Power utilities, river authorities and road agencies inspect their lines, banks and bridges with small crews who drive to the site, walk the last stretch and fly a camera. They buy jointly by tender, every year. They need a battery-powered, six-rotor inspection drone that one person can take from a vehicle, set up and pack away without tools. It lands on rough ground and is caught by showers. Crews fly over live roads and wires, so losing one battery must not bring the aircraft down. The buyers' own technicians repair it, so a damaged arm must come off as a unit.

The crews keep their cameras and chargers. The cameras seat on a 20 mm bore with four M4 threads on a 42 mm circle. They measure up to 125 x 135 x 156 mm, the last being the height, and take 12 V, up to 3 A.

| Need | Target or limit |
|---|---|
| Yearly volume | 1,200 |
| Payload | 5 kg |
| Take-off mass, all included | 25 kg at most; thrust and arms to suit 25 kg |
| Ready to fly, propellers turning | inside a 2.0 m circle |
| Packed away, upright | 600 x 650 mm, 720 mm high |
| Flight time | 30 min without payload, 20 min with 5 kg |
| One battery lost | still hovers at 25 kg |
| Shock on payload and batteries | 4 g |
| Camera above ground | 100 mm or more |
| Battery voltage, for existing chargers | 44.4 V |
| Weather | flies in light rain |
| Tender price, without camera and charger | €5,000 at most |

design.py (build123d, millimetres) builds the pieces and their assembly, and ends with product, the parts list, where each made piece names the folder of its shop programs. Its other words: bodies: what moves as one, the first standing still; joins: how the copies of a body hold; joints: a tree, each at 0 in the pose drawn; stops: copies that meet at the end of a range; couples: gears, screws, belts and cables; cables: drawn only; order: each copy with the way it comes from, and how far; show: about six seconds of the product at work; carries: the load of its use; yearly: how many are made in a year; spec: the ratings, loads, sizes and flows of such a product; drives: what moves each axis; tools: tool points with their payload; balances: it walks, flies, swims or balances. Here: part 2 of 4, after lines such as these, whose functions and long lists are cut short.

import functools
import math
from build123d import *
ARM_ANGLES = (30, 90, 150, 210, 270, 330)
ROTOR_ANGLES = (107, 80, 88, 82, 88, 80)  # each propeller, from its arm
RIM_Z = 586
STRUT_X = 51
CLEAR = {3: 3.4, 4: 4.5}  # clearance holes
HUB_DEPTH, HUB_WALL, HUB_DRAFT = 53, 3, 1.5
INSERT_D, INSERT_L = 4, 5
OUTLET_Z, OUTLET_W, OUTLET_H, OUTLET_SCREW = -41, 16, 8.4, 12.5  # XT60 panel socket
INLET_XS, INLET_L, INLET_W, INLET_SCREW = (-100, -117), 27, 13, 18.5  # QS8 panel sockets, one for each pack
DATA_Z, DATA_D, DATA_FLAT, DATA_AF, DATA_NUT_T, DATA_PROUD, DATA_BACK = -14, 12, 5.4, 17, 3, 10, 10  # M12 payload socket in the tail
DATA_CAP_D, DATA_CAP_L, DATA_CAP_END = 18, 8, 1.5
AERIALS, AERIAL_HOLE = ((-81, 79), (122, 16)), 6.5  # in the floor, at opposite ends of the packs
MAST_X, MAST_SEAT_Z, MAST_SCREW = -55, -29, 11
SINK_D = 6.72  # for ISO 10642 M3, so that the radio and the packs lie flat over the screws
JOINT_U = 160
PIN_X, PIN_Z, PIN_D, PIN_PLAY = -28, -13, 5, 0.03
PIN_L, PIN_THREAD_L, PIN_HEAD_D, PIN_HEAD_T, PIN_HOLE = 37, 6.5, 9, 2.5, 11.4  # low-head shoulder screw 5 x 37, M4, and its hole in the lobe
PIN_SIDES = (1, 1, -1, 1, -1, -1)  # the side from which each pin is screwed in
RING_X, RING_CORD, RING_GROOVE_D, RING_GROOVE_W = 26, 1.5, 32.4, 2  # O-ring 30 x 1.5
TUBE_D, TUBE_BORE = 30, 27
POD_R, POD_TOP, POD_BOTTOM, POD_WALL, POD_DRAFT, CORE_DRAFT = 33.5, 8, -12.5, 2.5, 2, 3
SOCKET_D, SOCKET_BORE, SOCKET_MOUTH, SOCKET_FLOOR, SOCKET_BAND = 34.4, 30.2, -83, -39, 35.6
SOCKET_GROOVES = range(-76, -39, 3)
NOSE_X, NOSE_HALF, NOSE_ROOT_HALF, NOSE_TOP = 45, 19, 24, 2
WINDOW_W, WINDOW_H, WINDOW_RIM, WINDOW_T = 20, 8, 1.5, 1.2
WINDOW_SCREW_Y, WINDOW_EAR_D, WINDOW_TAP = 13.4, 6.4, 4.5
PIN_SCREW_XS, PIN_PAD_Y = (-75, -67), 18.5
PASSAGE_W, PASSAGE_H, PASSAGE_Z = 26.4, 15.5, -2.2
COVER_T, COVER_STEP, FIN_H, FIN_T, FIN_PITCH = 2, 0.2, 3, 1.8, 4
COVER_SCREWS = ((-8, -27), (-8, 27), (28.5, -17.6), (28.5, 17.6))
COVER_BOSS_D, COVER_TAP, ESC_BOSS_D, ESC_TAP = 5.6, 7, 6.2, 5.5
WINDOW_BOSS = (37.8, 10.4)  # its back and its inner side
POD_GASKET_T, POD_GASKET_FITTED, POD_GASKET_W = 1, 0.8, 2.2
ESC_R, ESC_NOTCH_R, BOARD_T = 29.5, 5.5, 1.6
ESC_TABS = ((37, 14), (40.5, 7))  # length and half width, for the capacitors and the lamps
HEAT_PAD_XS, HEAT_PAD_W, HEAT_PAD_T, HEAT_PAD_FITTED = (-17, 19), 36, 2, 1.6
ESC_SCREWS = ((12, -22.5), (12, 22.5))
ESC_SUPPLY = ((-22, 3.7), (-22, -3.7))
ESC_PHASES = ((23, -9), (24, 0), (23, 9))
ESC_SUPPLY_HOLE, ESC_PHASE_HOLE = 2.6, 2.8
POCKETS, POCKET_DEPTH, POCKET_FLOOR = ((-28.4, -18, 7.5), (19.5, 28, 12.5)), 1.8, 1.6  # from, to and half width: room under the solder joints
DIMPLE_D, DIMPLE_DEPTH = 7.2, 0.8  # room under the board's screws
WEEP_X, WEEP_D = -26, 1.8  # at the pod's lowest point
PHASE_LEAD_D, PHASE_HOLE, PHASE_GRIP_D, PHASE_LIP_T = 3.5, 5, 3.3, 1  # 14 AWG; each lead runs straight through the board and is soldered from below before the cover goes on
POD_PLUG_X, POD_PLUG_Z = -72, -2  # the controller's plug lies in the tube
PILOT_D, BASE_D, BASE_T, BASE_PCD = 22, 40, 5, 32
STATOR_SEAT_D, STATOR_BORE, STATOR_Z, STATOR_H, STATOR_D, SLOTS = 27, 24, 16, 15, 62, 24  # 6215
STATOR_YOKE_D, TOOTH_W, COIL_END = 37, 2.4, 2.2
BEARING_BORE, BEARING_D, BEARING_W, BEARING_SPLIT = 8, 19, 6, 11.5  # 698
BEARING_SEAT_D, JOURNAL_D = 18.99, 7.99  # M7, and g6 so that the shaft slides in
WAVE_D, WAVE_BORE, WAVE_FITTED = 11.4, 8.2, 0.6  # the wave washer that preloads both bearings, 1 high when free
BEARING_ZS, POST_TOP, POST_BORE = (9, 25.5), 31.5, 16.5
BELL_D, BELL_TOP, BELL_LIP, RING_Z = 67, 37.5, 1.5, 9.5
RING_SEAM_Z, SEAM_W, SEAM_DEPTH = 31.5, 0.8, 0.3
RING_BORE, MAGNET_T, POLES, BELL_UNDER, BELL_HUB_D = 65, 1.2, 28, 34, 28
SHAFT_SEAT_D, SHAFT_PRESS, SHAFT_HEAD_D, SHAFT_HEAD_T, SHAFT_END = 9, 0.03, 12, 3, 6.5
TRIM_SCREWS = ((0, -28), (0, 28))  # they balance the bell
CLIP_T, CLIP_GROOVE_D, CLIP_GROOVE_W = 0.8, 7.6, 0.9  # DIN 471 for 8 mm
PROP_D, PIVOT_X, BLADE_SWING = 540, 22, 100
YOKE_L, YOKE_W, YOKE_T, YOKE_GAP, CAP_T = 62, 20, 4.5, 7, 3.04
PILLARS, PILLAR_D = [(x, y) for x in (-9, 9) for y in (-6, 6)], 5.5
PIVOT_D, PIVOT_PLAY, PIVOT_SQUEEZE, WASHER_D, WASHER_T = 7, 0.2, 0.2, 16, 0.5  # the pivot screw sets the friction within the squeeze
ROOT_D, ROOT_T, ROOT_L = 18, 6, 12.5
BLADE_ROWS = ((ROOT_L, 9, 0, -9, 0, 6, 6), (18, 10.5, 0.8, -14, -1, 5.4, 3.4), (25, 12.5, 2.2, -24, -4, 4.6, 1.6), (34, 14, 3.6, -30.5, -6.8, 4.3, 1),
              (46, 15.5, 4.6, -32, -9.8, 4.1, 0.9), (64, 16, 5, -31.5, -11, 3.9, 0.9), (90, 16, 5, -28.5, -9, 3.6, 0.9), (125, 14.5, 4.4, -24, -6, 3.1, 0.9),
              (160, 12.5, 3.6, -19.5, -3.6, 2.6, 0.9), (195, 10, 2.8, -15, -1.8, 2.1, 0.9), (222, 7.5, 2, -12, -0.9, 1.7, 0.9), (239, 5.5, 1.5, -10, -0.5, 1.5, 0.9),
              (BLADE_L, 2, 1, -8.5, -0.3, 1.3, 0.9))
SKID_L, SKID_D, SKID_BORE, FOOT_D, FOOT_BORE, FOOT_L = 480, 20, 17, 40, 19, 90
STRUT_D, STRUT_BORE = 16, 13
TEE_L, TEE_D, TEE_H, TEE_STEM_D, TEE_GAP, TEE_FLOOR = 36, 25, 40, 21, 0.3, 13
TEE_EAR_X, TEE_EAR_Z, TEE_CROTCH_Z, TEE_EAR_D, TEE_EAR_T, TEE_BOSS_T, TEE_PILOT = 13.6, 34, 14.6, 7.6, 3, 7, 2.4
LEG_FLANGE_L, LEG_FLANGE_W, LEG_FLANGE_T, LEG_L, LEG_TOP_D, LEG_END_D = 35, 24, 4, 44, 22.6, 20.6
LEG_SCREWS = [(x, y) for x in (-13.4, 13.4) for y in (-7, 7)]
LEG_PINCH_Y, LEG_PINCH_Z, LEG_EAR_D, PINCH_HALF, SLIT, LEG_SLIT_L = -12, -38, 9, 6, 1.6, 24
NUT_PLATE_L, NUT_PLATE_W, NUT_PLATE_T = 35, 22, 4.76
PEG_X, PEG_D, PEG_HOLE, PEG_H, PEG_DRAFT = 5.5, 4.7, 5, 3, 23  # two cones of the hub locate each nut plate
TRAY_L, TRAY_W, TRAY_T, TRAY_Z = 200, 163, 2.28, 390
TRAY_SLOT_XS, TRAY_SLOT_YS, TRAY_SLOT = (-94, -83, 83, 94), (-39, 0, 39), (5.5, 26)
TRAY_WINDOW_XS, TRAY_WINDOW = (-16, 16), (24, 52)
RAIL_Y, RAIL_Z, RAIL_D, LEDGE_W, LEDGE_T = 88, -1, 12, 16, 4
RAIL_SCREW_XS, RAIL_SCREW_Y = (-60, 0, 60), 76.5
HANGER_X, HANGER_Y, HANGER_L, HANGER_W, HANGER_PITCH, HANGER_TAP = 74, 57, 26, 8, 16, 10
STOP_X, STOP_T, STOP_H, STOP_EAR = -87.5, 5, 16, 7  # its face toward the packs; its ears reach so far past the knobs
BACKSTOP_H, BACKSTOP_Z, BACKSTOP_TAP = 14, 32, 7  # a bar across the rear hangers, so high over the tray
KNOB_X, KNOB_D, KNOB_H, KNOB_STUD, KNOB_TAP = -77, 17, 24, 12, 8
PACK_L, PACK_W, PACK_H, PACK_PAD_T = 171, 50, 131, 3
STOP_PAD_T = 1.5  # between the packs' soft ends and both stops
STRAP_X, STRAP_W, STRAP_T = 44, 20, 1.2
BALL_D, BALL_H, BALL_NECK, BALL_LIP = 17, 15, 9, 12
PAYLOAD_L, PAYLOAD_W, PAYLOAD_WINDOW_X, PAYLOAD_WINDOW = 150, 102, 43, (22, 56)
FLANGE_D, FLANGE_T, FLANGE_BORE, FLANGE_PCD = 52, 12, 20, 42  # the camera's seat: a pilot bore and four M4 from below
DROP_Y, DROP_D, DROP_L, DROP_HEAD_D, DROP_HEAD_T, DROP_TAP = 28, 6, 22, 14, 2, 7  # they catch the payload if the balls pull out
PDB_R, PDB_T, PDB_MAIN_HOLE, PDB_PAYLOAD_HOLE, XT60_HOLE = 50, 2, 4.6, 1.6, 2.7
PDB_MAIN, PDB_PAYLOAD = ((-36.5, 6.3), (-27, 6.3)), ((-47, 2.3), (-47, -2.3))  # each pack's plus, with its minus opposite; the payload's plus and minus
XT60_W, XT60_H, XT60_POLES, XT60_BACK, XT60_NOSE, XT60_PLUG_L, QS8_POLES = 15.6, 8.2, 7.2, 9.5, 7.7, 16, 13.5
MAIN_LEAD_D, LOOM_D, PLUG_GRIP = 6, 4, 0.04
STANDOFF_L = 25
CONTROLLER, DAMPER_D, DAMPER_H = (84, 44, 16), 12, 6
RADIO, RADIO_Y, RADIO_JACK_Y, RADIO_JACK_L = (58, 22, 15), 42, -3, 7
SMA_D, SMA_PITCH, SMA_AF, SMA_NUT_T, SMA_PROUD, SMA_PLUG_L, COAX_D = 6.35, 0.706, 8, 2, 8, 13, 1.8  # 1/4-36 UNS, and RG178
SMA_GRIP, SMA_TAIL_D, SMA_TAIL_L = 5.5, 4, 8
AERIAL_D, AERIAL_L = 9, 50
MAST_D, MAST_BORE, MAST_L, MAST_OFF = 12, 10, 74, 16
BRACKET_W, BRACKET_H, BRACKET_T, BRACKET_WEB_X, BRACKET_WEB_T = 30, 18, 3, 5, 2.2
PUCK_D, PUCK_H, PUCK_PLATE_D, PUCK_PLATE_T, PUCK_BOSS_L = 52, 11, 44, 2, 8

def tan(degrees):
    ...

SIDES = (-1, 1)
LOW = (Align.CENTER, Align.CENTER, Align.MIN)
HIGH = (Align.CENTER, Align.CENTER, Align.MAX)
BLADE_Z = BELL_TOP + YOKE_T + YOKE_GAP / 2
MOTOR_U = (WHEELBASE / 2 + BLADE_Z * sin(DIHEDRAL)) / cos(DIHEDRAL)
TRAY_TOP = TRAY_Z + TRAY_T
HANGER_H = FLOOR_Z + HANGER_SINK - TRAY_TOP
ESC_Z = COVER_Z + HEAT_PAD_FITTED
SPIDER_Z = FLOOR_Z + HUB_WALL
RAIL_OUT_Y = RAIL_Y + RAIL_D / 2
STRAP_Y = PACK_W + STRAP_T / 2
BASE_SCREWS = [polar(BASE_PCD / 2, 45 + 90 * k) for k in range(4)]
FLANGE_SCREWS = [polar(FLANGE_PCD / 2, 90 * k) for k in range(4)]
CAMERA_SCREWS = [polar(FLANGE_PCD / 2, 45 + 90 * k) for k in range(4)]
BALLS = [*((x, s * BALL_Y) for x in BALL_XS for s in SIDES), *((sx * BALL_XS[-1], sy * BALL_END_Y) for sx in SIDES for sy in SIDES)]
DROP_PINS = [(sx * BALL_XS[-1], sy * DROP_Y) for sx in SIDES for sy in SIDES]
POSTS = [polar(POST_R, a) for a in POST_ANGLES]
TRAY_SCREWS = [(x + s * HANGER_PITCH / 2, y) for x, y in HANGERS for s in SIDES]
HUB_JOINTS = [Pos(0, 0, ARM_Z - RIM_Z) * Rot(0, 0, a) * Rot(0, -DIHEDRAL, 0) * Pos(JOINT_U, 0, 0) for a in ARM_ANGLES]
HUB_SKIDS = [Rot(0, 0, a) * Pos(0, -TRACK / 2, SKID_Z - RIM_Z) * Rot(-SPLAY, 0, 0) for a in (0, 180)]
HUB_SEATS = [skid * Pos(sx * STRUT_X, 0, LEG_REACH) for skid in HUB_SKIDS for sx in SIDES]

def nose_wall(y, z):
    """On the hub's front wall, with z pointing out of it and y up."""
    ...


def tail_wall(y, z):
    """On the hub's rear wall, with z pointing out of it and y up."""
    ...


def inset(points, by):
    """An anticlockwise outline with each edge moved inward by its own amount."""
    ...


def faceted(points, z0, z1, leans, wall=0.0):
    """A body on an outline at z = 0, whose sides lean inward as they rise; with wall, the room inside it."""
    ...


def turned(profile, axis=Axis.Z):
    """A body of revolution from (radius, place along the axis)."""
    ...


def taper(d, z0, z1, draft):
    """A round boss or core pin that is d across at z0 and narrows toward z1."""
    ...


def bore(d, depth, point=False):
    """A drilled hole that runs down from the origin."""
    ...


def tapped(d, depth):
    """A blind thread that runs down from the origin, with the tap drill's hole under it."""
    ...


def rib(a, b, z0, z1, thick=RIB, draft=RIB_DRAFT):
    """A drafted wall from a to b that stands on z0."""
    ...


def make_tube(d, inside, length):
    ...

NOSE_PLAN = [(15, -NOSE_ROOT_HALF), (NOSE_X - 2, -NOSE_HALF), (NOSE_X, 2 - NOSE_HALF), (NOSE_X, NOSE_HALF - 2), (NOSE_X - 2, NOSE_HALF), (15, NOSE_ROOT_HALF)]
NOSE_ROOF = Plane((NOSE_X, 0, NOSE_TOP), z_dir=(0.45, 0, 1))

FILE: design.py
WINDOW = Pos(NOSE_X + POD_BOTTOM * tan(POD_DRAFT), 0, POD_BOTTOM) * Rot(0, 90 + POD_DRAFT, 0) * Rot(0, 0, 90)
WINDOW_SCREWS = [(s * WINDOW_SCREW_Y, WINDOW_H / 2) for s in SIDES]
WINDOW_HOLES = [WINDOW * Pos(x, y, 0) for x, y in WINDOW_SCREWS]
ESC_HOLES = [Pos(x, y, ESC_Z + BOARD_T) * Rot(180, 0, 0) for x, y in ESC_SCREWS]


def pod_room(wall=POD_WALL):
    """The room for the controller, open downward."""
    grow, z0, z1 = POD_WALL - wall, POD_BOTTOM - 1, POD_TOP - wall
    with BuildPart() as nose:
        add(faceted(NOSE_PLAN, z0, z1 - 1, tan(CORE_DRAFT), wall + 0.9))
        split(bisect_by=NOSE_ROOF.offset(-wall), keep=Keep.BOTTOM)
    with BuildPart() as room:
        add(taper(2 * (POD_R - POD_WALL - 0.3 + grow), z0, z1, CORE_DRAFT))
        add(nose.part)
    return room.part


def pod_window_notch():
    with BuildPart() as notch:
        with BuildSketch(Plane.YZ.offset(NOSE_X + 1)):
            with Locations((0, POD_BOTTOM)):
                Polygon((-WINDOW_W / 2 - 0.4, -1), (WINDOW_W / 2 + 0.4, -1), (WINDOW_W / 2, WINDOW_H), (-WINDOW_W / 2, WINDOW_H), align=None)
        extrude(amount=-5.5)
    return notch.part


def pod_passage():
    with BuildPart() as passage:
        with BuildSketch(Plane.YZ.offset(SOCKET_FLOOR - 2)):
            with Locations((0, PASSAGE_Z)):
                SlotOverall(PASSAGE_W, PASSAGE_H)
        extrude(amount=16, taper=2)
    return passage.part


@functools.cache
def pod_blank():
    """The housing without its bore and its drilled holes."""
    r, band = SOCKET_D / 2, SOCKET_BAND / 2
    grooves = [p for x in SOCKET_GROOVES for p in ((r, x - 1), (r - 0.6, x - 0.3), (r - 0.6, x + 0.3), (r, x + 1))]
    with BuildPart() as socket:
        add(turned([(0, SOCKET_MOUTH), (band - 0.5, SOCKET_MOUTH), (band, SOCKET_MOUTH + 0.5), (band, SOCKET_MOUTH + 2.5), (r, SOCKET_MOUTH + 3.2), *grooves, (r, -28), (0, -28)], Axis.X))
        add(taper(BELL_D + 3.5, 20, POD_TOP - 1, POD_DRAFT), mode=Mode.SUBTRACT)
        add(taper(2 * POD_R + 2.4, -20, POD_BOTTOM + 1, POD_DRAFT), mode=Mode.SUBTRACT)
    with BuildPart() as nose:
        add(faceted(NOSE_PLAN, 0, POD_TOP - 0.3, tan(POD_DRAFT)))
        add(faceted(NOSE_PLAN, POD_BOTTOM, 0, -tan(POD_DRAFT)))
        split(bisect_by=NOSE_ROOF, keep=Keep.BOTTOM)
    web = [(-52, -13), (-22, -22), (-22, 22), (-52, 13)]
    pad = [(PIN_SCREW_XS[0] - 4, -PIN_PAD_Y), (PIN_SCREW_XS[1] + 4, -PIN_PAD_Y), (PIN_SCREW_XS[1] + 4, PIN_PAD_Y), (PIN_SCREW_XS[0] - 4, PIN_PAD_Y)]
    with BuildPart() as bosses:
        with BuildSketch(Plane.XY.offset(POD_TOP)):  # those at the sides run on into the wall
            for x, y in COVER_SCREWS[:2]:
                SlotCenterPoint((1.1 * x, 1.1 * y), (x, y), COVER_BOSS_D + 2.8)
        extrude(amount=POD_BOTTOM - POD_TOP, taper=POD_DRAFT)
        with Locations(*COVER_SCREWS[2:]):
            add(taper(COVER_BOSS_D + 1.4, POD_TOP, POD_BOTTOM, POD_DRAFT))
        with BuildSketch(Plane.XY.offset(ESC_Z + BOARD_T)):  # the controller hangs on these
            for x, y in ESC_SCREWS:
                SlotCenterPoint((1.2 * x, 1.2 * y), (x, y), ESC_BOSS_D)
        extrude(amount=POD_TOP - ESC_Z - BOARD_T, taper=-POD_DRAFT)
        with BuildSketch(Plane.XY.offset(POD_BOTTOM)):  # behind the window's screws
            with GridLocations(0, 2 * WINDOW_BOSS[1] + 10, 1, 2):
                with Locations((WINDOW_BOSS[0] + 5, 0)):
                    RectangleRounded(10, 10, 1.5)
        extrude(amount=POD_TOP - POD_BOTTOM, taper=-POD_DRAFT)
        add(pod_room(POD_WALL / 2), mode=Mode.INTERSECT)
    with BuildPart() as pod:
        add(turned([(0, POD_BOTTOM), (POD_R + POD_BOTTOM * tan(POD_DRAFT), POD_BOTTOM), (POD_R, 0), (POD_R - POD_TOP * tan(POD_DRAFT), POD_TOP), (0, POD_TOP)]))
        add([nose.part, socket.part])
        add([faceted(web, 0, 5, 0.5), faceted(web, -10, 0, -0.4)])
        add([faceted(pad, 0, 4, tan(POD_DRAFT)), faceted(pad, -4, 0, -tan(POD_DRAFT))])
        add(pod_room(), mode=Mode.SUBTRACT)
        add(bosses.part)
        add(taper(PILOT_D - 1, POD_TOP, POD_TOP - POD_WALL, CORE_DRAFT), mode=Mode.SUBTRACT)
        for cutter in (pod_window_notch(), pod_passage()):
            add(cutter, mode=Mode.SUBTRACT)
    return pod.part


def make_pod_housing():
    with BuildPart() as pod:
        add(pod_blank())
        add(turned([(0, SOCKET_MOUTH), (SOCKET_BORE / 2 + 0.5, SOCKET_MOUTH), (SOCKET_BORE / 2, SOCKET_MOUTH + 0.5), (SOCKET_BORE / 2, SOCKET_FLOOR), (0, SOCKET_FLOOR)], Axis.X), mode=Mode.SUBTRACT)
        with BuildSketch(Plane.XY.offset(POD_TOP)):
            Circle(PILOT_D / 2)
            with Locations(*BASE_SCREWS):
                Circle(CLEAR[4] / 2)
            with Locations(*ESC_PHASES):
                Circle(PHASE_HOLE / 2)
        extrude(amount=-POD_WALL, mode=Mode.SUBTRACT)
        with Locations(*(Pos(x, y, POD_BOTTOM) * Rot(180, 0, 0) for x, y in COVER_SCREWS)):
            add(tapped(3, COVER_TAP), mode=Mode.SUBTRACT)
        with Locations(*ESC_HOLES):
            add(tapped(3, ESC_TAP), mode=Mode.SUBTRACT)
        with Locations(*WINDOW_HOLES):
            add(tapped(3, WINDOW_TAP), mode=Mode.SUBTRACT)
        with Locations(*(Pos(x, 0, 0) * Rot(90, 0, 0) for x in PIN_SCREW_XS)):
            Cylinder(1.5, 2 * PIN_PAD_Y + 2, mode=Mode.SUBTRACT)
    return pod.part


def cover_plan(z0, z1, shrink):
    """The pod's outline from z0 down to z1, made smaller by shrink."""
    with BuildPart() as plan:
        add(taper(2 * (POD_R + POD_BOTTOM * tan(POD_DRAFT) - shrink), z0, z1, CORE_DRAFT))
        with Locations((0, 0, z0)):
            add(faceted(NOSE_PLAN, z1 - z0, 0, -tan(CORE_DRAFT), shrink - POD_BOTTOM * tan(POD_DRAFT)))
    return plan.part


def cover_pockets():
    with BuildPart() as pockets:
        with BuildSketch():
            for x0, x1, half in POCKETS:
                with Locations(((x0 + x1) / 2, 0)):
                    RectangleRounded(x1 - x0, 2 * half, 2.5)
        extrude(amount=-POCKET_DEPTH, taper=10)
        with Locations(*ESC_SCREWS):
            add(taper(DIMPLE_D, 0, -DIMPLE_DEPTH, 10))
    return pockets.part


@functools.cache
def cover_blank():
    with BuildPart() as fins:
        for k in range(-7, 11):
            add(Rot(180, 0, 0) * rib((k * FIN_PITCH, -40), (k * FIN_PITCH, 40), COVER_T - 0.2, COVER_T + FIN_H, FIN_T, 4))
        for x0, x1, half in POCKETS:  # each pocket's floor reaches from fin to fin
            x0, x1 = FIN_PITCH * math.floor((x0 - 1) / FIN_PITCH), FIN_PITCH * math.ceil((x1 + 1) / FIN_PITCH)
            add(faceted([(x0, -half - 2), (x1, -half - 2), (x1, half + 2), (x0, half + 2)], -POCKET_DEPTH - POCKET_FLOOR, 0.2 - COVER_T, -tan(CORE_DRAFT)))
        add(cover_plan(-1, -COVER_T - FIN_H - 1, 0.8), mode=Mode.INTERSECT)
        with BuildSketch(Plane.XY.offset(-COVER_T + 0.3)):
            for x, y in COVER_SCREWS:
                with Locations((round(x / FIN_PITCH) * FIN_PITCH, y + math.copysign(5, y))):
                    Rectangle(3 * FIN_PITCH - 0.6, 18)
        extrude(amount=-FIN_H - 1, taper=-CORE_DRAFT, mode=Mode.SUBTRACT)
    with BuildPart() as cover:
        add(cover_plan(0, -COVER_T, COVER_STEP))
        add(fins.part)
        with Locations(*ESC_SCREWS):
            add(taper(7.4, -1, -COVER_T - FIN_H - 2.5, CORE_DRAFT))
        add(cover_pockets(), mode=Mode.SUBTRACT)
    return cover.part


def make_pod_cover():
    with BuildPart() as cover:
        add(cover_blank())
        with Locations(*COVER_SCREWS):
            add(bore(CLEAR[3], COVER_T), mode=Mode.SUBTRACT)
        with Locations((WEEP_X, 0, -POCKET_DEPTH)):
            add(bore(WEEP_D, POCKET_FLOOR + 0.1), mode=Mode.SUBTRACT)
    return cover.part


def make_pod_gasket():
    edge = COVER_STEP - POD_BOTTOM * tan(POD_DRAFT)
    with BuildSketch() as room:
        Circle(POD_R - edge - POD_GASKET_W)
        Polygon(*inset(NOSE_PLAN, [edge + POD_GASKET_W] * len(NOSE_PLAN)), align=None)
        for x, y in COVER_SCREWS:
            SlotCenterPoint((1.1 * x, 1.1 * y), (x, y), 2 * CLEAR[3] + 0.4, mode=Mode.SUBTRACT)
    with BuildPart() as gasket:
        with BuildSketch():
            Circle(POD_R - edge)
            Polygon(*inset(NOSE_PLAN, [edge] * len(NOSE_PLAN)), align=None)
            add(room.sketch, mode=Mode.SUBTRACT)
            with Locations(*COVER_SCREWS):
                Circle(CLEAR[3] / 2, mode=Mode.SUBTRACT)
        extrude(amount=POD_GASKET_T)
    return gasket.part


def make_light_window():
    """A pane with two ears that stands proud of the nose, and a plug behind it that fills the notch."""
    with BuildPart() as window:
        with BuildSketch():
            with Locations((0, WINDOW_H / 2)):
                RectangleRounded(WINDOW_W + 2 * WINDOW_RIM, WINDOW_H + 2 * WINDOW_RIM, 1.5)
                SlotCenterToCenter(2 * WINDOW_SCREW_Y, WINDOW_EAR_D)
        extrude(amount=WINDOW_T, taper=5)
        with Locations(*WINDOW_SCREWS):
            Cylinder(1.6, WINDOW_T, align=LOW, mode=Mode.SUBTRACT)
        with BuildSketch():
            with Locations((0, WINDOW_H / 2)):
                Rectangle(WINDOW_W - 0.1, WINDOW_H - 0.2)
        extrude(amount=-2.4, taper=2)
    return window.part


def esc_outline():
    with BuildSketch() as outline:
        Circle(ESC_R)
        for length, half in ESC_TABS:
            Rectangle(length, 2 * half, align=(Align.MIN, Align.CENTER))
        with Locations(*COVER_SCREWS[:2]):
            Circle(ESC_NOTCH_R, mode=Mode.SUBTRACT)
        fillet(outline.vertices(), 1)
    return outline.sketch


def make_esc_board():
    with BuildPart() as board:
        with BuildSketch():
            add(esc_outline())
            for places, d in ((ESC_SCREWS, 3.2), (ESC_SUPPLY, ESC_SUPPLY_HOLE), (ESC_PHASES, ESC_PHASE_HOLE)):
                with Locations(*places):
                    Circle(d / 2, mode=Mode.SUBTRACT)
        extrude(amount=BOARD_T)
    return board.part


def make_heat_pad():  # it lies under the transistors, clear of the solder joints
    x0, x1 = HEAT_PAD_XS
    with BuildPart() as pad:
        with BuildSketch():
            with Locations(((x0 + x1) / 2, 0)):
                RectangleRounded(x1 - x0, HEAT_PAD_W, 2)
        extrude(amount=HEAT_PAD_T)
    return pad.part


# ---- Motor

POST_PROFILE = [(STATOR_BORE / 2 - 0.55, POST_TOP), (STATOR_BORE / 2 - 0.05, POST_TOP - 0.5), (STATOR_BORE / 2 - 0.05, STATOR_Z), (STATOR_SEAT_D / 2, STATOR_Z),
                (STATOR_SEAT_D / 2, POD_TOP + BASE_T), (BASE_D / 2, POD_TOP + BASE_T), (BASE_D / 2, POD_TOP),
                (PILOT_D / 2 - 0.03, POD_TOP), (PILOT_D / 2 - 0.03, POD_TOP - 1.7), (PILOT_D / 2 - 0.33, POD_TOP - 2)]


def make_motor_post():
    seat, lower, upper = BEARING_SEAT_D / 2, BEARING_ZS[0] + BEARING_W, BEARING_ZS[1]
    with BuildPart() as post:
        add(turned([*POST_PROFILE, (seat + 0.3, POD_TOP - 2), (seat, POD_TOP - 1.7), (seat, lower), (POST_BORE / 2, lower),
                    (POST_BORE / 2, upper), (seat, upper), (seat, POST_TOP - 0.3), (seat + 0.3, POST_TOP)]))
        with Locations(*((x, y, POD_TOP) for x, y in BASE_SCREWS)):
            Cylinder(2, BASE_T, align=LOW, mode=Mode.SUBTRACT)
    return post.part


def stator_teeth():
    with BuildSketch() as teeth:
        with PolarLocations(0, SLOTS):
            Rectangle(STATOR_D / 2, TOOTH_W, align=(Align.MIN, Align.CENTER))
    return teeth.sketch


def make_stator_stack():
    with BuildPart() as stack:
        with BuildSketch(Plane.XY.offset(STATOR_Z)):
            add(stator_teeth())
            with PolarLocations(STATOR_D / 2, SLOTS):
                Rectangle(1.3, 6.4, align=(Align.MAX, Align.CENTER))
            Circle(STATOR_YOKE_D / 2)
            Circle(STATOR_D / 2 - 0.01, mode=Mode.INTERSECT)
            Circle(STATOR_BORE / 2, mode=Mode.SUBTRACT)
        extrude(amount=STATOR_H)
    return stack.part


def make_stator_winding():
    r0, r1 = STATOR_YOKE_D / 2 + 0.5, STATOR_D / 2 - 1.6
    with BuildPart() as coil:
        for r, wide in ((r0, 4.5), (r1, 7)):
            with BuildSketch(Plane.YZ.offset(r)):
                with Locations((0, STATOR_Z + STATOR_H / 2)):
                    RectangleRounded(wide, STATOR_H + 2 * COIL_END, 1.9)
        loft(ruled=True)
        with Locations((0, 0, STATOR_Z)):
            Box(STATOR_D, TOOTH_W, STATOR_H, align=LOW, mode=Mode.SUBTRACT)
    with BuildPart() as winding:
        with PolarLocations(0, SLOTS):
            add(coil.part)
        with Locations((0, 0, STATOR_Z - 1.5)):  # the links from coil to coil
            add(make_tube(2 * r0 + 12, 2 * r0 + 8, 1))
    return winding.part


def make_magnet_ring():
    with BuildPart() as ring:
        with Locations((0, 0, RING_Z)):
            add(make_tube(BELL_D, RING_BORE, BELL_TOP - BELL_LIP - RING_Z))
        with Locations((0, 0, RING_SEAM_Z)):
            add(make_tube(BELL_D + 1, BELL_D - 2 * SEAM_DEPTH, SEAM_W), mode=Mode.SUBTRACT)
        with BuildSketch(Plane.XY.offset(STATOR_Z)):
            with PolarLocations(RING_BORE / 2 - MAGNET_T, POLES):
                Rectangle(MAGNET_T + 0.2, 5.8, align=(Align.MIN, Align.CENTER))
        extrude(amount=STATOR_H)
    return ring.part


CLIP_GROOVE_Z = BEARING_ZS[0] - CLIP_T  # the wave washer draws this flank up against the circlip
BELL_FOOT = POST_TOP + WAVE_FITTED
BELL_PROFILE = [(BELL_HUB_D / 2, BELL_FOOT), (BELL_HUB_D / 2 + 2, BELL_UNDER),
                (RING_BORE / 2 - 0.35, BELL_UNDER), (RING_BORE / 2 - 0.05, BELL_UNDER + 0.3), (RING_BORE / 2 - 0.05, BELL_TOP - BELL_LIP), (BELL_D / 2 + 0.4, BELL_TOP - BELL_LIP),
                (BELL_D / 2 + 0.4, BELL_TOP - 0.5), (BELL_D / 2 - 0.1, BELL_TOP)]


def make_bell():
    with BuildPart() as bell:
        add(turned([*BELL_PROFILE, (SHAFT_SEAT_D / 2 + 0.4, BELL_TOP), (SHAFT_SEAT_D / 2, BELL_TOP - 0.4), (SHAFT_SEAT_D / 2, BELL_FOOT)]))
        with Locations(*((x, y, BELL_TOP) for x, y in (*PILLARS, *TRIM_SCREWS))):
            add(bore(3, BELL_TOP - BELL_FOOT), mode=Mode.SUBTRACT)
    return bell.part


SHAFT_PROFILE = [(JOURNAL_D / 2 - 0.4, SHAFT_END), (JOURNAL_D / 2, SHAFT_END + 0.4), (JOURNAL_D / 2, BELL_FOOT + 0.1), ((SHAFT_SEAT_D + SHAFT_PRESS) / 2, BELL_FOOT + 0.9),
                 ((SHAFT_SEAT_D + SHAFT_PRESS) / 2, BELL_TOP), (SHAFT_HEAD_D / 2 - 0.02, BELL_TOP),
                 (SHAFT_HEAD_D / 2 - 0.02, BELL_TOP + SHAFT_HEAD_T - 0.5), (SHAFT_HEAD_D / 2 - 0.52, BELL_TOP + SHAFT_HEAD_T)]


def make_motor_shaft():
    with BuildPart() as shaft:
        add(turned([(0, SHAFT_END), *SHAFT_PROFILE, (0, BELL_TOP + SHAFT_HEAD_T)]))
        with Locations((0, 0, CLIP_GROOVE_Z)):
            add(make_tube(BEARING_BORE + 1, CLIP_GROOVE_D, CLIP_GROOVE_W), mode=Mode.SUBTRACT)
    return shaft.part


def make_circlip():  # DIN 471 8 x 0.8
    inner, lug, back, gap, wide = CLIP_GROOVE_D / 2, 3.2, 1.5, 1.8, 2.4
    across = gap / 2 + wide / 2
    with BuildPart() as ring:
        with BuildSketch():
            with Locations((0, 0.2 * back)):
                Circle(inner + 0.8 * back)
            with Locations((-across, -0.6 * inner), (across, -0.6 * inner)):
                Rectangle(wide, inner + lug, align=(Align.CENTER, Align.MAX))
            Circle(inner + lug, mode=Mode.INTERSECT)
            Circle(inner, mode=Mode.SUBTRACT)
            Rectangle(gap, inner + 2 * lug, align=(Align.CENTER, Align.MAX), mode=Mode.SUBTRACT)
            with Locations((-across, -5.4), (across, -5.4)):
                Circle(0.6, mode=Mode.SUBTRACT)
        extrude(amount=CLIP_T)
    return ring.part


# ---- Propeller


def make_prop_yoke():
    with BuildPart() as yoke:
        with BuildSketch():
            SlotOverall(YOKE_L, YOKE_W)
        extrude(amount=YOKE_T)
        with Locations(*PILLARS):
            Cylinder(PILLAR_D / 2, YOKE_T + YOKE_GAP, align=LOW)
            Cylinder(1.6, YOKE_T + YOKE_GAP, align=LOW, mode=Mode.SUBTRACT)
        with Locations((-PIVOT_X, 0), (PIVOT_X, 0)):
            Cylinder(PIVOT_D / 2, YOKE_T + YOKE_GAP - PIVOT_SQUEEZE, align=LOW)
            Cylinder(2, YOKE_T + YOKE_GAP, align=LOW, mode=Mode.SUBTRACT)
        Cylinder(SHAFT_HEAD_D / 2, YOKE_T, align=LOW, mode=Mode.SUBTRACT)
    return yoke.part


def make_prop_cap():
    with BuildPart() as cap:
        with BuildSketch():
            SlotOverall(YOKE_L, YOKE_W + 1)
            with Locations(*PILLARS):
                Circle(1.6, mode=Mode.SUBTRACT)
            with Locations((-PIVOT_X, 0), (PIVOT_X, 0)):
                Circle(2.1, mode=Mode.SUBTRACT)
        extrude(amount=CAP_T)
    return cap.part


def blade_line(row, share, shares=(0, 0.04, 0.14, 0.3, 0.5, 0.75, 1)):
    """Points across one row from its leading edge: share 1 gives the top, 0 the camber line, -1 the underside."""
    s, y0, z0, y1, z1, thick, edge = row
    camber = 0.04 * (y0 - y1) * (1 - edge / thick)
    full = lambda f: 2.6 * math.sqrt(max(f, 0)) * (1 - f)
    return [Vector(s, y0 + f * (y1 - y0), z0 + f * (z1 - z0) + 4 * camber * f * (1 - f) + share * (edge + (thick - edge) * full(f)) / 2) for f in shares]

@functools.cache
def make_blade_ccw():
    sections = []
    for row in BLADE_ROWS:
        top, under = blade_line(row, 1), blade_line(row, -1)
        curves = [Edge.make_spline(points, parameters=[0, 0.07, 0.18, 0.33, 0.52, 0.76, 1]) for points in (top, under)]
        sections.append(Wire([curves[0], Edge.make_line(top[-1], under[-1]), curves[1], Edge.make_line(under[0], top[0])]))
    with BuildPart() as blade:
        with BuildSketch():
            Circle(ROOT_D / 2)
            Rectangle(ROOT_L, ROOT_D, align=(Align.MIN, Align.CENTER))
            Circle((PIVOT_D + PIVOT_PLAY) / 2, mode=Mode.SUBTRACT)
        extrude(amount=ROOT_T / 2, both=True)
        add(Solid.make_loft(sections))
    return blade.part


def make_blade_cw():
    with BuildPart() as blade:
        add(make_blade_ccw())
        mirror(about=Plane.XZ, mode=Mode.REPLACE)
    return blade.part


# ---- Landing gear


def socket_ear():
    with BuildPart() as ear:
        with BuildSketch(Plane.XZ.offset(6)):
            with Locations((0, LEG_PINCH_Z)):
                Rectangle(2 * PINCH_HALF + 0.4, LEG_EAR_D + 0.4)
        extrude(amount=-LEG_PINCH_Y - 6 + LEG_EAR_D / 2, taper=POD_DRAFT)
        chamfer(ear.edges().filter_by(Axis.X).group_by(Axis.Y)[0], 2.4)
    return ear.part


def socket_slit():
    with BuildPart() as slit:
        with BuildSketch(Plane.XZ.offset(6)):
            with Locations((0, -LEG_L - 1)):
                Rectangle(SLIT, LEG_SLIT_L + 1, align=(Align.CENTER, Align.MIN))
        extrude(amount=12, taper=-2)
    return slit.part


def socket_vent():
    return taper(STRUT_BORE - 1, 0, -LEG_FLANGE_T - 1, CORE_DRAFT)


@functools.cache
def socket_blank():
    """The strut socket without its bore and its drilled holes."""
    with BuildPart() as socket:
        with BuildSketch():
            RectangleRounded(LEG_FLANGE_L, LEG_FLANGE_W, 4)
        extrude(amount=-LEG_FLANGE_T, taper=CORE_DRAFT)
        add(turned([(0, -1), (LEG_TOP_D / 2, -1), (LEG_END_D / 2, -LEG_L), (0, -LEG_L)]))
        add(socket_ear())
        add([socket_slit(), socket_vent()], mode=Mode.SUBTRACT)
    return socket.part


def make_strut_socket():
    with BuildPart() as socket:
        add(socket_blank())
        add(turned([(0, -LEG_L), (STRUT_D / 2 + 0.5, -LEG_L), (STRUT_D / 2, 0.5 - LEG_L), (STRUT_D / 2, -LEG_FLANGE_T), (0, -LEG_FLANGE_T)]), mode=Mode.SUBTRACT)
        with Locations(*LEG_SCREWS):
            add(bore(CLEAR[4], LEG_FLANGE_T), mode=Mode.SUBTRACT)
        with Locations(Pos(0, LEG_PINCH_Y, LEG_PINCH_Z) * Rot(0, 90, 0)):
            Cylinder(1.5, 10, align=HIGH, mode=Mode.SUBTRACT)
            Cylinder(CLEAR[3] / 2, 10, align=LOW, mode=Mode.SUBTRACT)
    return socket.part


def nut_plate_blank():
    with BuildPart() as plate:
        with BuildSketch():
            RectangleRounded(NUT_PLATE_L, NUT_PLATE_W, 5)
            with GridLocations(2 * PEG_X, 0, 2, 1):
                Circle(PEG_HOLE / 2, mode=Mode.SUBTRACT)
        extrude(amount=NUT_PLATE_T)
    return plate.part


def make_nut_plate():
    with BuildPart() as plate:
        add(nut_plate_blank())
        with Locations(*LEG_SCREWS):
            Cylinder(2, NUT_PLATE_T, align=LOW, mode=Mode.SUBTRACT)
    return plate.part


TEE_SCREWS = ((-TEE_EAR_X, TEE_EAR_Z), (TEE_EAR_X, TEE_CROTCH_Z))  # each bites into a boss of the other half
TEE_BOSSES = [(-x, y) for x, y in TEE_SCREWS]


def tee_bores():
    with BuildPart() as bores:
        Cylinder(SKID_D / 2, TEE_L + 10, rotation=(0, 90, 0))
        with Locations(Pos(0, TEE_FLOOR, 0) * Rot(-90, 0, 0)):
            Cylinder(STRUT_D / 2, TEE_H, align=LOW)
    return bores.part


def tee_pilots():
    return [Pos(x, y, 0) * taper(TEE_PILOT + 0.1, 0, TEE_D / 2, 0.6) for x, y in TEE_BOSSES]


def make_tee_half():
    """Lies on its split face: the skid runs along x, the strut along y."""
    frame = [(-TEE_L / 2, -20), (TEE_L / 2, -20), (TEE_L / 2, TEE_H), (-TEE_L / 2, TEE_H)]
    with BuildPart() as tee:
        Cylinder(TEE_D / 2, TEE_L + 2, rotation=(0, 90, 0))
        Cylinder(TEE_STEM_D / 2, TEE_H + 1, rotation=(-90, 0, 0), align=LOW)
        with BuildSketch():
            with Locations((0, TEE_EAR_Z)):
                SlotCenterToCenter(2 * TEE_EAR_X, TEE_EAR_D)
        extrude(amount=TEE_EAR_T, taper=2)
        add(faceted([(-TEE_L / 2 + 0.5, 9), (TEE_L / 2 - 0.5, 9), (TEE_L / 2 - 0.5, 17), (9, 23), (-9, 23), (0.5 - TEE_L / 2, 17)], 0, TEE_EAR_T, 0.05))
        with Locations(*TEE_BOSSES):
            add(taper(TEE_EAR_D - 0.6, 0, TEE_BOSS_T, 2))
        add(faceted(frame, TEE_GAP, TEE_D, tan(1.5)), mode=Mode.INTERSECT)
        add(tee_bores(), mode=Mode.SUBTRACT)
        with Locations(*TEE_SCREWS):
            add(taper(6.2, TEE_D / 2, TEE_EAR_T, 1), mode=Mode.SUBTRACT)
            add(taper(3.2, TEE_EAR_T, 0, 1), mode=Mode.SUBTRACT)
        add(tee_pilots(), mode=Mode.SUBTRACT)
    return tee.part


def make_foot_sleeve():
    return make_tube(FOOT_D, FOOT_BORE, FOOT_L)


# ---- Battery tray


def tray_blank():
    with BuildPart() as tray:
        with BuildSketch():
            RectangleRounded(TRAY_L, TRAY_W, 3)
            with Locations(*((x, y) for x in TRAY_SLOT_XS for y in TRAY_SLOT_YS)):
                SlotOverall(TRAY_SLOT[1], TRAY_SLOT[0], rotation=90, mode=Mode.SUBTRACT)
            with Locations(*((x, 0) for x in TRAY_WINDOW_XS)):
                RectangleRounded(*TRAY_WINDOW, 4, mode=Mode.SUBTRACT)
            with Locations(*((sx * STRAP_X, sy * (STRAP_Y + 0.4)) for sx in SIDES for sy in SIDES)):
                RectangleRounded(STRAP_W + 3, 3, 1, mode=Mode.SUBTRACT)
            with Locations(*BALLS):
                Circle(BALL_NECK / 2, mode=Mode.SUBTRACT)
            with Locations(*TRAY_SCREWS):
                Circle(CLEAR[4] / 2, mode=Mode.SUBTRACT)
            with Locations(*((x, s * RAIL_SCREW_Y) for x in RAIL_SCREW_XS for s in SIDES)):
                Circle(CLEAR[3] / 2, mode=Mode.SUBTRACT)
        extrude(amount=TRAY_T)
    return tray.part


def make_tray():  # the drop pins' screws lie flush under the packs
    with BuildPart() as tray:
        add(tray_blank())
        with Locations(*((x, y, TRAY_T) for x, y in DROP_PINS)):
            CounterSinkHole(CLEAR[3] / 2, SINK_D / 2, TRAY_T, 90)
    return tray.part


def rail_section():
    """A bead with a ledge for the tray, whose top is at 0."""
    with BuildSketch() as section:
        with Locations((0, RAIL_Z)):
            Circle(RAIL_D / 2)
        Rectangle(LEDGE_W, LEDGE_T, align=(Align.MAX, Align.MAX))
    return section.sketch


KNOB_HOLES = [Pos(s * KNOB_X, RAIL_D / 2, RAIL_Z) * Rot(-90, 0, 0) for s in SIDES]  # at both ends, so that one rail serves both sides


def make_tray_rail():
    with BuildPart() as rail:
        with BuildSketch(Plane.YZ):
            add(rail_section())
        extrude(amount=TRAY_L / 2, both=True)
        with Locations(*((x, RAIL_SCREW_Y - RAIL_Y) for x in RAIL_SCREW_XS)):
            add(bore(3, LEDGE_T), mode=Mode.SUBTRACT)
        with Locations(*KNOB_HOLES):
            add(tapped(4, KNOB_TAP), mode=Mode.SUBTRACT)
    return rail.part


def hanger_section():
    with BuildSketch() as section:
        RectangleRounded(HANGER_L, HANGER_W, 2)
    return section.sketch


HANGER_HOLES = [Pos(0, 0, HANGER_H), *(Pos(s * HANGER_PITCH / 2, 0, 0) * Rot(180, 0, 0) for s in SIDES)]
BACKSTOP_HOLE = Pos(HANGER_L / 2, 0, BACKSTOP_Z) * Rot(0, 90, 0)  # in all four, so that one hanger serves


def make_hanger():
    with BuildPart() as hanger:
        extrude(hanger_section(), amount=HANGER_H)
        with Locations(*HANGER_HOLES):
            add(tapped(4, HANGER_TAP), mode=Mode.SUBTRACT)
        with Locations(BACKSTOP_HOLE):
            add(tapped(3, BACKSTOP_TAP), mode=Mode.SUBTRACT)
    return hanger.part


def make_backstop():  # the packs are pushed home against it
    with BuildPart() as bar:
        with BuildSketch():
            RectangleRounded(BACKSTOP_H, 2 * HANGER_Y + HANGER_W + 2, 3)
            with GridLocations(0, 2 * HANGER_Y, 1, 2):
                Circle(CLEAR[3] / 2, mode=Mode.SUBTRACT)
        extrude(amount=STOP_T)
    return bar.part


STOP_FACE, STOP_LOW = STOP_X - KNOB_X, RAIL_D / 2  # from the knobs' axis


def stop_ear():
    """The flat part of an ear, seen along the knobs' axis."""
    with BuildSketch() as ear:
        Polygon((STOP_FACE + STOP_T, -RAIL_D / 2), (STOP_EAR, -RAIL_D / 2), (STOP_EAR, STOP_LOW + STOP_H), (STOP_FACE + STOP_T, STOP_LOW + STOP_H), align=None)
        fillet([v for v in ear.vertices() if v.X > 0 or v.Y < 0], 2)
        SlotCenterPoint((0, -RAIL_D / 2), (0, 0), CLEAR[4], mode=Mode.SUBTRACT)  # open below, so that it lifts off slack knobs
    return ear.sketch


def make_battery_stop():
    """A bent strip that lies on the rails in front of the packs; the knobs clamp its ears to them."""
    with BuildPart() as stop:
        with BuildSketch(Plane.XY.offset(STOP_LOW)):
            with Locations((STOP_FACE + 20, 0)):
                RectangleRounded(40 + 2 * STOP_T, 2 * (RAIL_OUT_Y + STOP_T), 2 * STOP_T)
                RectangleRounded(40, 2 * RAIL_OUT_Y, STOP_T, mode=Mode.SUBTRACT)
            split(bisect_by=Plane.YZ.offset(STOP_FACE + STOP_T), keep=Keep.BOTTOM)
        extrude(amount=STOP_H)
        with BuildSketch(Plane.XZ.offset(RAIL_OUT_Y), Plane.XZ.offset(-RAIL_OUT_Y - STOP_T)):
            add(stop_ear())
        extrude(amount=STOP_T)
    return stop.part


def make_battery_pad():
    with BuildPart() as pad:
        with BuildSketch():
            RectangleRounded(2 * TRAY_SLOT_XS[2] - 10, 2 * PACK_W, 4)
            with Locations(*BALLS):
                Circle(BALL_LIP / 2 + 0.3, mode=Mode.SUBTRACT)
        extrude(amount=PACK_PAD_T)
    return pad.part


def make_stop_pad():
    with BuildPart() as pad:
        with BuildSketch():
            RectangleRounded(BACKSTOP_H, 2 * PACK_W, 2)
        extrude(amount=STOP_PAD_T)
    return pad.part


def make_payload_plate():
    with BuildPart() as plate:
        with BuildSketch():
            RectangleRounded(PAYLOAD_L, PAYLOAD_W, 8)
            Circle(FLANGE_BORE / 2, mode=Mode.SUBTRACT)
            with GridLocations(2 * PAYLOAD_WINDOW_X, 0, 2, 1):
                RectangleRounded(*PAYLOAD_WINDOW, 6, mode=Mode.SUBTRACT)
            with Locations(*BALLS, *DROP_PINS):
                Circle(BALL_NECK / 2, mode=Mode.SUBTRACT)
            with Locations(*FLANGE_SCREWS):
                Circle(CLEAR[4] / 2, mode=Mode.SUBTRACT)
        extrude(amount=TRAY_T)
    return plate.part


FLANGE_PROFILE = [(FLANGE_D / 2 - 0.5, 0), (FLANGE_D / 2, 0.5), (FLANGE_D / 2, FLANGE_T)]
FLANGE_INSIDE = [(FLANGE_BORE / 2 + 0.5, 0), (FLANGE_BORE / 2, 0.5), (FLANGE_BORE / 2, FLANGE_T)]


def make_payload_flange():  # it stands lower than the drop pins' heads, so that a camera of any width seats on it
    with BuildPart() as flange:
        add(turned([*FLANGE_PROFILE, *FLANGE_INSIDE[::-1]]))
        with Locations(*FLANGE_SCREWS, *CAMERA_SCREWS):
            Cylinder(2, FLANGE_T, align=LOW, mode=Mode.SUBTRACT)
    return flange.part


DROP_PROFILE = [(DROP_D / 2 - 0.3, 0), (DROP_D / 2, -0.3), (DROP_D / 2, -DROP_L), (DROP_HEAD_D / 2, -DROP_L), (DROP_HEAD_D / 2, -DROP_L - DROP_HEAD_T)]


def make_drop_pin():
    with BuildPart() as pin:
        add(turned([(0, 0), *DROP_PROFILE, (0, -DROP_L - DROP_HEAD_T)]))
        add(tapped(3, DROP_TAP), mode=Mode.SUBTRACT)
    return pin.part


def make_battery_pack():
    with BuildPart() as pack:
        Box(PACK_L, PACK_W, PACK_H, align=LOW)
        fillet(pack.edges(), 3)
    return pack.part


def make_battery_strap():
    low, high = -STRAP_T, TRAY_T + PACK_PAD_T + PACK_H + STRAP_T
    with BuildPart() as strap:
        with BuildSketch(Plane.YZ):
            with Locations((0, (low + high) / 2)):
                RectangleRounded(2 * (PACK_W + STRAP_T), high - low, STRAP_T + 0.3)
                RectangleRounded(2 * PACK_W, high - low - 2 * STRAP_T, 0.3, mode=Mode.SUBTRACT)
        extrude(amount=STRAP_W / 2, both=True)
    return strap.part


def make_knob():
    with BuildPart() as knob:
        with Locations((0, 0, KNOB_H - KNOB_D / 2)):
            Sphere(KNOB_D / 2)
        Cylinder(4.5, KNOB_H / 2, align=LOW)
        Cylinder(2, KNOB_STUD, align=HIGH)
    return knob.part


def make_damping_ball():
    half, neck = BALL_H / 2, BALL_NECK / 2
    with BuildPart() as ball:
        with BuildSketch(Plane.XZ):
            with BuildLine():
                for s in SIDES:
                    Polyline((2.5, 0), (2.5, s * (half + TRAY_T + 2)), (neck, s * (half + TRAY_T + 2)), (BALL_LIP / 2, s * (half + TRAY_T + 0.6)), (BALL_LIP / 2, s * (half + TRAY_T)),
                             (neck, s * (half + TRAY_T)), (neck, s * half), (BALL_LIP / 2, s * half))
                ThreePointArc((BALL_LIP / 2, -half), (BALL_D / 2, 0), (BALL_LIP / 2, half))
            make_face()
        revolve(axis=Axis.Z)
    return ball.part


# ---- Avionics


def pdb_outline():
    with BuildSketch() as outline:
        RegularPolygon(PDB_R, 6, major_radius=False)
        fillet(outline.vertices(), 6)
    return outline.sketch


def make_power_board():
    with BuildPart() as board:
        with BuildSketch():
            add(pdb_outline())
            for places, d in ((POSTS, 3.2), ([(x, s * y) for x, y in PDB_MAIN for s in SIDES], PDB_MAIN_HOLE), (PDB_PAYLOAD, PDB_PAYLOAD_HOLE)):
                with Locations(*places):
                    Circle(d / 2, mode=Mode.SUBTRACT)
            with PolarLocations(PDB_R - XT60_NOSE, 6, ARM_ANGLES[0]):
                with GridLocations(0, XT60_POLES, 1, 2):
                    Circle(XT60_HOLE / 2, mode=Mode.SUBTRACT)
        extrude(amount=PDB_T)
    return board.part


def make_flight_controller():
    with BuildPart() as case:
        with BuildSketch():
            RectangleRounded(*CONTROLLER[:2], 5)
        extrude(amount=CONTROLLER[2])
        chamfer(case.edges().group_by(Axis.Z)[-1], 1.5)
        with Locations((0, 0, CONTROLLER[2])):  # keyed sockets
            with GridLocations(12, 28, 5, 2):
                Box(9, 4, 8, mode=Mode.SUBTRACT)
    return case.part


RADIO_JACKS = [Pos(s * RADIO[0] / 2, RADIO_JACK_Y, RADIO[2] / 2) * Rot(0, s * 90, 0) for s in SIDES]


def make_radio():
    with BuildPart() as case:
        with BuildSketch():
            RectangleRounded(*RADIO[:2], 2)
        extrude(amount=RADIO[2])
        with Locations((0, 0, RADIO[2])):
            with GridLocations(4, 0, 11, 1):
                Box(2, RADIO[1], 4, mode=Mode.SUBTRACT)
        with Locations(*RADIO_JACKS):
            Cylinder(SMA_D / 2, RADIO_JACK_L, align=LOW)
    return case.part


def make_aerial():
    r = AERIAL_D / 2
    with BuildPart() as aerial:
        add(turned([(SMA_D / 2, 0), (r, 0), (r, 12), (r - 0.9, 16), (r - 1.1, AERIAL_L - 1), (r - 2.1, AERIAL_L), (0, AERIAL_L), (0, SMA_GRIP), (SMA_D / 2, SMA_GRIP)]))
    return aerial.part


def make_aerial_jack():  # IEC 61169-15, SMA; its flange lies on the floor
    with BuildPart() as jack:
        add(hexagon(SMA_AF, SMA_NUT_T))
        Cylinder(SMA_TAIL_D / 2, SMA_TAIL_L, align=LOW)
        Cylinder(SMA_D / 2, HUB_WALL + SMA_PROUD, align=HIGH)
    return jack.part


def make_aerial_plug():  # IEC 61169-15, SMA
    with BuildPart() as plug:
        add(hexagon(SMA_AF, SMA_TAIL_L))
        Cylinder(SMA_TAIL_D / 2, SMA_PLUG_L, align=LOW)
        Cylinder(SMA_D / 2, SMA_GRIP, align=LOW, mode=Mode.SUBTRACT)
    return plug.part


def make_status_lamp():
    with BuildPart() as lamp:
        Box(14, 14, 6, align=LOW)
        chamfer(lamp.edges().group_by(Axis.Z)[-1], 1)
    return lamp.part


def make_panel_socket(length, width, screw, proud):
    """An XT or QS socket: its flange lies behind the wall on z = 0, and its shroud stands out through it."""
    with BuildPart() as socket:
        with BuildSketch():
            SlotCenterToCenter(2 * screw, width + 1.6)
        extrude(amount=-4)
        with BuildSketch(Plane.XY.offset(-8)):
            RectangleRounded(length, width, 1.4)
        extrude(amount=8 + proud)
        with BuildSketch(Plane.XY.offset(proud)):
            add(plug_outline(length - 2, width - 2))
        extrude(amount=-6, mode=Mode.SUBTRACT)
        with GridLocations(2 * screw, 0, 2, 1):
            add(bore(3, 4), mode=Mode.SUBTRACT)
    return socket.part


def plug_outline(length, width):
    """Keyed by two cut corners."""
    with BuildSketch() as outline:
        Rectangle(length, width)
        chamfer(outline.vertices().group_by(Axis.X)[-1], width / 3.5)
    return outline.sketch


def hexagon(across, thick):
    with BuildPart() as prism:
        with BuildSketch():
            RegularPolygon(across / 2, 6, major_radius=False)
        extrude(amount=thick)
    return prism.part


def make_data_socket():  # IEC 61076-2-101, M12 x 1; its flange lies behind the wall
    with BuildPart() as socket:
        add(hexagon(DATA_AF, DATA_NUT_T))
        Cylinder(DATA_D / 2, DATA_BACK, align=LOW)
        with BuildSketch():
            Circle(DATA_D / 2)
            split(bisect_by=Plane.YZ.offset(DATA_FLAT), keep=Keep.BOTTOM)
        extrude(amount=-HUB_WALL - DATA_PROUD)
        with Locations((0, 0, -HUB_WALL)):
            Cylinder(4.15, DATA_PROUD, align=HIGH, mode=Mode.SUBTRACT)
    return socket.part


def make_panel_nut(d, across, thick):
    with BuildPart() as nut:
        add(hexagon(across, thick))
        Cylinder(d / 2, thick, align=LOW, mode=Mode.SUBTRACT)
    return nut.part


def make_data_cap():
    """Its inside lies on the socket's mouth, at z = 0."""
    with BuildPart() as cap:
        with Locations((0, 0, DATA_CAP_END)):
            Cylinder(DATA_CAP_D / 2, DATA_CAP_L, align=HIGH)
        chamfer(cap.edges().group_by(Axis.Z)[-1], 1)
        Cylinder(DATA_D / 2, DATA_CAP_L, align=HIGH, mode=Mode.SUBTRACT)
    return cap.part


def make_battery_plug():
    with BuildPart() as plug:
        extrude(plug_outline(INLET_L, INLET_W), amount=12)
        extrude(plug_outline(INLET_L - 2 + PLUG_GRIP, INLET_W - 2 + PLUG_GRIP), amount=-6)
    return plug.part


def make_arm_socket():
    with BuildPart() as socket:
        extrude(plug_outline(XT60_W, XT60_H), amount=-XT60_BACK)
        extrude(plug_outline(XT60_W - 2 + PLUG_GRIP, XT60_H - 2 + PLUG_GRIP), amount=XT60_NOSE)
    return socket.part


def make_arm_plug():
    with BuildPart() as plug:
        extrude(plug_outline(XT60_W, XT60_H), amount=XT60_PLUG_L)
        extrude(plug_outline(XT60_W - 2, XT60_H - 2), amount=XT60_NOSE, mode=Mode.SUBTRACT)
    return plug.part


def make_signal_plug():
    with BuildPart() as plug:
        Box(9 + PLUG_GRIP, 4 + PLUG_GRIP, 4, align=HIGH)
        Box(10, 5, 3, align=LOW)
    return plug.part


def make_balance_plug():
    with BuildPart() as plug:
        Box(8, 20, 13)
        with Locations((4, 0, 0)):
            with GridLocations(0, 12, 1, 2):
                Box(1.6, 1, 13)
    return plug.part


def mast_seat():
    return taper(MAST_D + 0.4, BRACKET_H / 2, 2.5 - BRACKET_H / 2, 0.5)


def bracket_blank():
    """Stands upright; the mast's axis is z, and its foot leans like the hub's wall."""
    half, draft = BRACKET_H / 2, -tan(0.6)
    foot = [(-BRACKET_W / 2, -MAST_OFF), (BRACKET_W / 2, -MAST_OFF), (BRACKET_W / 2, BRACKET_T - MAST_OFF), (-BRACKET_W / 2, BRACKET_T - MAST_OFF)]
    with BuildPart() as bracket:
        add(taper(MAST_D + 4.2, half, -half, 0.6))
        for side in SIDES:
            x0, x1 = (side * BRACKET_WEB_X + s * BRACKET_WEB_T / 2 for s in SIDES)
            add(faceted([(x0, 1 - MAST_OFF), (x1, 1 - MAST_OFF), (x1, -3.5), (x0, -3.5)], -half, half, draft))
        add(faceted(foot, -half, half, [tan(HUB_DRAFT), draft, -tan(HUB_DRAFT), draft]))
        add(mast_seat(), mode=Mode.SUBTRACT)
    return bracket.part


BRACKET_HOLES = [Pos(s * MAST_SCREW, -MAST_OFF, 0) * Rot(-90 - HUB_DRAFT, 0, 0) * Pos(0, 0, BRACKET_T) for s in SIDES]


def make_mast_bracket():
    with BuildPart() as bracket:
        add(bracket_blank())
        with Locations(*BRACKET_HOLES):
            add(bore(CLEAR[3], BRACKET_T + 0.5), mode=Mode.SUBTRACT)
    return bracket.part


PUCK_PLATE_PROFILE = [(MAST_BORE / 2 - 0.55, -PUCK_BOSS_L), (MAST_BORE / 2 - 0.05, 0.5 - PUCK_BOSS_L), (MAST_BORE / 2 - 0.05, 0), (MAST_D / 2 + 1, 0),
                      (PUCK_PLATE_D / 2, PUCK_PLATE_T), (PUCK_PLATE_D / 2, 2 * PUCK_PLATE_T)]


def make_puck_plate():
    with BuildPart() as plate:
        add(turned([(0, -PUCK_BOSS_L), *PUCK_PLATE_PROFILE, (0, 2 * PUCK_PLATE_T)]))
    return plate.part


def make_puck():
    r = PUCK_D / 2
    with BuildPart() as puck:
        with BuildSketch(Plane.XZ):
            with BuildLine():
                Polyline((0, PUCK_H), (0, 0), (r - 3, 0), (r - 1.5, 3), (r, 4), (r, 5.5), (r - 1, 6), (r - 3, 6), (r - 3, 6 + SEAM_W), (r - 2.5, 6 + SEAM_W), (r - 2.5, 8))
                TangentArc((0, PUCK_H), (r - 2.5, 8), tangent=(1, 0))
            make_face()
        revolve(axis=Axis.Z)
    return puck.part


def make_grommet(hole, inside, panel, lip, thick):
    with BuildPart() as grommet:
        r = hole / 2
        add(turned([(inside / 2, thick), (r + lip / 2, thick), (r + lip, 0), (r, 0), (r, -panel), (r + lip, -panel), (r + lip / 2, -panel - thick), (inside / 2, -panel - thick)]))
    return grommet.part


# ---- Standard parts


@functools.cache
def make_screw(standard, d, length):
    """ISO 4762 cap screw or ISO 7380 button head screw."""
    head, high, key = {("ISO4762", 3): (5.5, 3, 2.5), ("ISO4762", 4): (7, 4, 3), ("ISO7380", 3): (5.7, 1.65, 2), ("ISO7380", 4): (7.6, 2.2, 2.5)}[standard, d]
    crown = [(head / 2, 0.9 * high), (0.45 * head, high)] if standard == "ISO4762" else [(head / 2, 0.15 * high), (0.45 * head, 0.42 * high), (0.34 * head, 0.76 * high), (0.21 * head, high)]
    with BuildPart() as screw:
        add(turned([(0, -length), (0.38 * d, -length), (d / 2, 0.12 * d - length), (d / 2, 0), (head / 2, 0), *crown, (0, high)]))
        with BuildSketch(Plane.XY.offset(high)):
            RegularPolygon(key / 2, 6, major_radius=False)
        extrude(amount=-0.55 * high, mode=Mode.SUBTRACT)
    return screw.part


def make_countersunk_screw():  # ISO 10642 M3 x 8
    with BuildPart() as screw:
        add(turned([(0, -8), (1.15, -8), (1.5, -7.65), (1.5, 1.5 - SINK_D / 2), (SINK_D / 2, 0), (0, 0)]))
        with Locations((0, 0, -1.2)):
            add(hexagon(2, 1.2), mode=Mode.SUBTRACT)
    return screw.part


def make_tapping_screw():  # 2.9 x 9.5
    with BuildPart() as screw:
        add(turned([(0, -9.5), (0.3, -9.5), (1.45, -7.2), (1.45, 0), (2.75, 0), (2.75, 1.4), (1.8, 2.4), (0, 2.4)]))
        with Locations((0, 0, 2.4)):
            Box(2.8, 0.6, 2.4, mode=Mode.SUBTRACT)
            Box(0.6, 2.8, 2.4, mode=Mode.SUBTRACT)
    return screw.part


def make_flanged_bush(inside, d, flange_d, flange_t):  # its barrel is as long as the hub's wall
    with BuildPart() as bush:
        add(turned([(inside / 2, -HUB_WALL), (d / 2 - 0.2, -HUB_WALL), (d / 2, 0.2 - HUB_WALL), (d / 2, 0), (flange_d / 2, 0), (flange_d / 2, flange_t), (inside / 2, flange_t)]))
    return bush.part


def make_standoff():
    with BuildPart() as standoff:
        Cylinder(3.245, STANDOFF_L, align=LOW)
        chamfer(standoff.edges().filter_by(GeomType.CIRCLE), 0.44)
        with BuildSketch():
            RegularPolygon(2.75, 6, major_radius=False, rotation=30)
        extrude(amount=STANDOFF_L, mode=Mode.INTERSECT)
        with Locations((0, 0, STANDOFF_L)):
            Cylinder(1.5, 6, align=HIGH, mode=Mode.SUBTRACT)
        Cylinder(1.175, 0.75, align=HIGH)
        with Locations((0, 0, -0.75)):
            Cylinder(1.5, 5.25, align=HIGH)
        chamfer(standoff.edges().group_by(Axis.Z)[0], 0.3)
    return standoff.part


def make_insert():
    with BuildPart() as insert:
        Cylinder(INSERT_D / 2, INSERT_L, align=HIGH)
        Cylinder(1.5, INSERT_L, align=HIGH, mode=Mode.SUBTRACT)
    return insert.part


def make_pin(d, length):
    with BuildPart() as pin:
        Cylinder(d / 2, length, align=LOW)
        chamfer(pin.edges().filter_by(GeomType.CIRCLE), 0.1 * d)
    return pin.part


def make_hinge_pin():  # shoulder screw
    r, head, tip = (PIN_D - PIN_PLAY) / 2, PIN_HEAD_D / 2, -PIN_L - PIN_THREAD_L
    with BuildPart() as pin:
        add(turned([(0, tip), (1.5, tip), (2, tip + 0.5), (2, -PIN_L), (r - 0.2, -PIN_L), (r, 0.2 - PIN_L), (r, 0), (head, 0), (head, PIN_HEAD_T - 0.5), (head - 0.5, PIN_HEAD_T), (0, PIN_HEAD_T)]))
        with Locations((0, 0, PIN_HEAD_T - 2)):
            add(hexagon(3, 2), mode=Mode.SUBTRACT)
    return pin.part


def make_o_ring():
    with BuildPart() as ring:
        Torus((TUBE_D + RING_CORD) / 2, RING_CORD / 2)
    return ring.part


# ---- Where things stand

HUB = Pos(0, 0, RIM_Z)
JOINTS = [HUB * at for at in HUB_JOINTS]
PODS = [at * Pos(MOTOR_U - JOINT_U, 0, 0) for at in JOINTS]
ROTORS = [at * Rot(0, 0, a) for at, a in zip(PODS, ROTOR_ANGLES)]
PIVOTS = [at * Rot(0, 0, a) * Pos(PIVOT_X, 0, BLADE_Z) for at in ROTORS for a in (0, 180)]
SKIDS = [HUB * at for at in HUB_SKIDS]
SEATS = [HUB * at for at in HUB_SEATS]
TEES = [skid * Pos(sx * STRUT_X, 0, 0) * Rot(90, 0, 0) for skid in SKIDS for sx in SIDES]  # z points outward
RAILS = [Rot(0, 0, a) * Pos(0, RAIL_Y, TRAY_Z) for a in (0, 180)]
STOP = Pos(KNOB_X, 0, TRAY_Z + RAIL_Z)
INLETS = [Pos(x, 0, SPIDER_Z) * Rot(180, 0, 90) for x in INLET_XS]
DATA = HUB * tail_wall(0, DATA_Z)
AERIAL_JACKS = [Pos(x, y, SPIDER_Z) * Rot(0, 0, 30) for x, y in AERIALS]
BACKSTOP = Pos(HANGER_X, 0, TRAY_TOP) * BACKSTOP_HOLE
PINS = [at * Pos(PIN_X, 0, PIN_Z) * Rot(-s * 90, 0, 0) for at, s in zip(JOINTS, PIN_SIDES)]  # z points to the head
POD_PLUGS = [at * Pos(POD_PLUG_X, 0, POD_PLUG_Z) * Rot(0, 90, 0) * Rot(0, 0, 90) for at in PODS]
OUTLET = HUB * nose_wall(0, OUTLET_Z)
LENS = HUB * nose_wall(0, 0) * Pos(0, -0.1, -HUB_WALL)
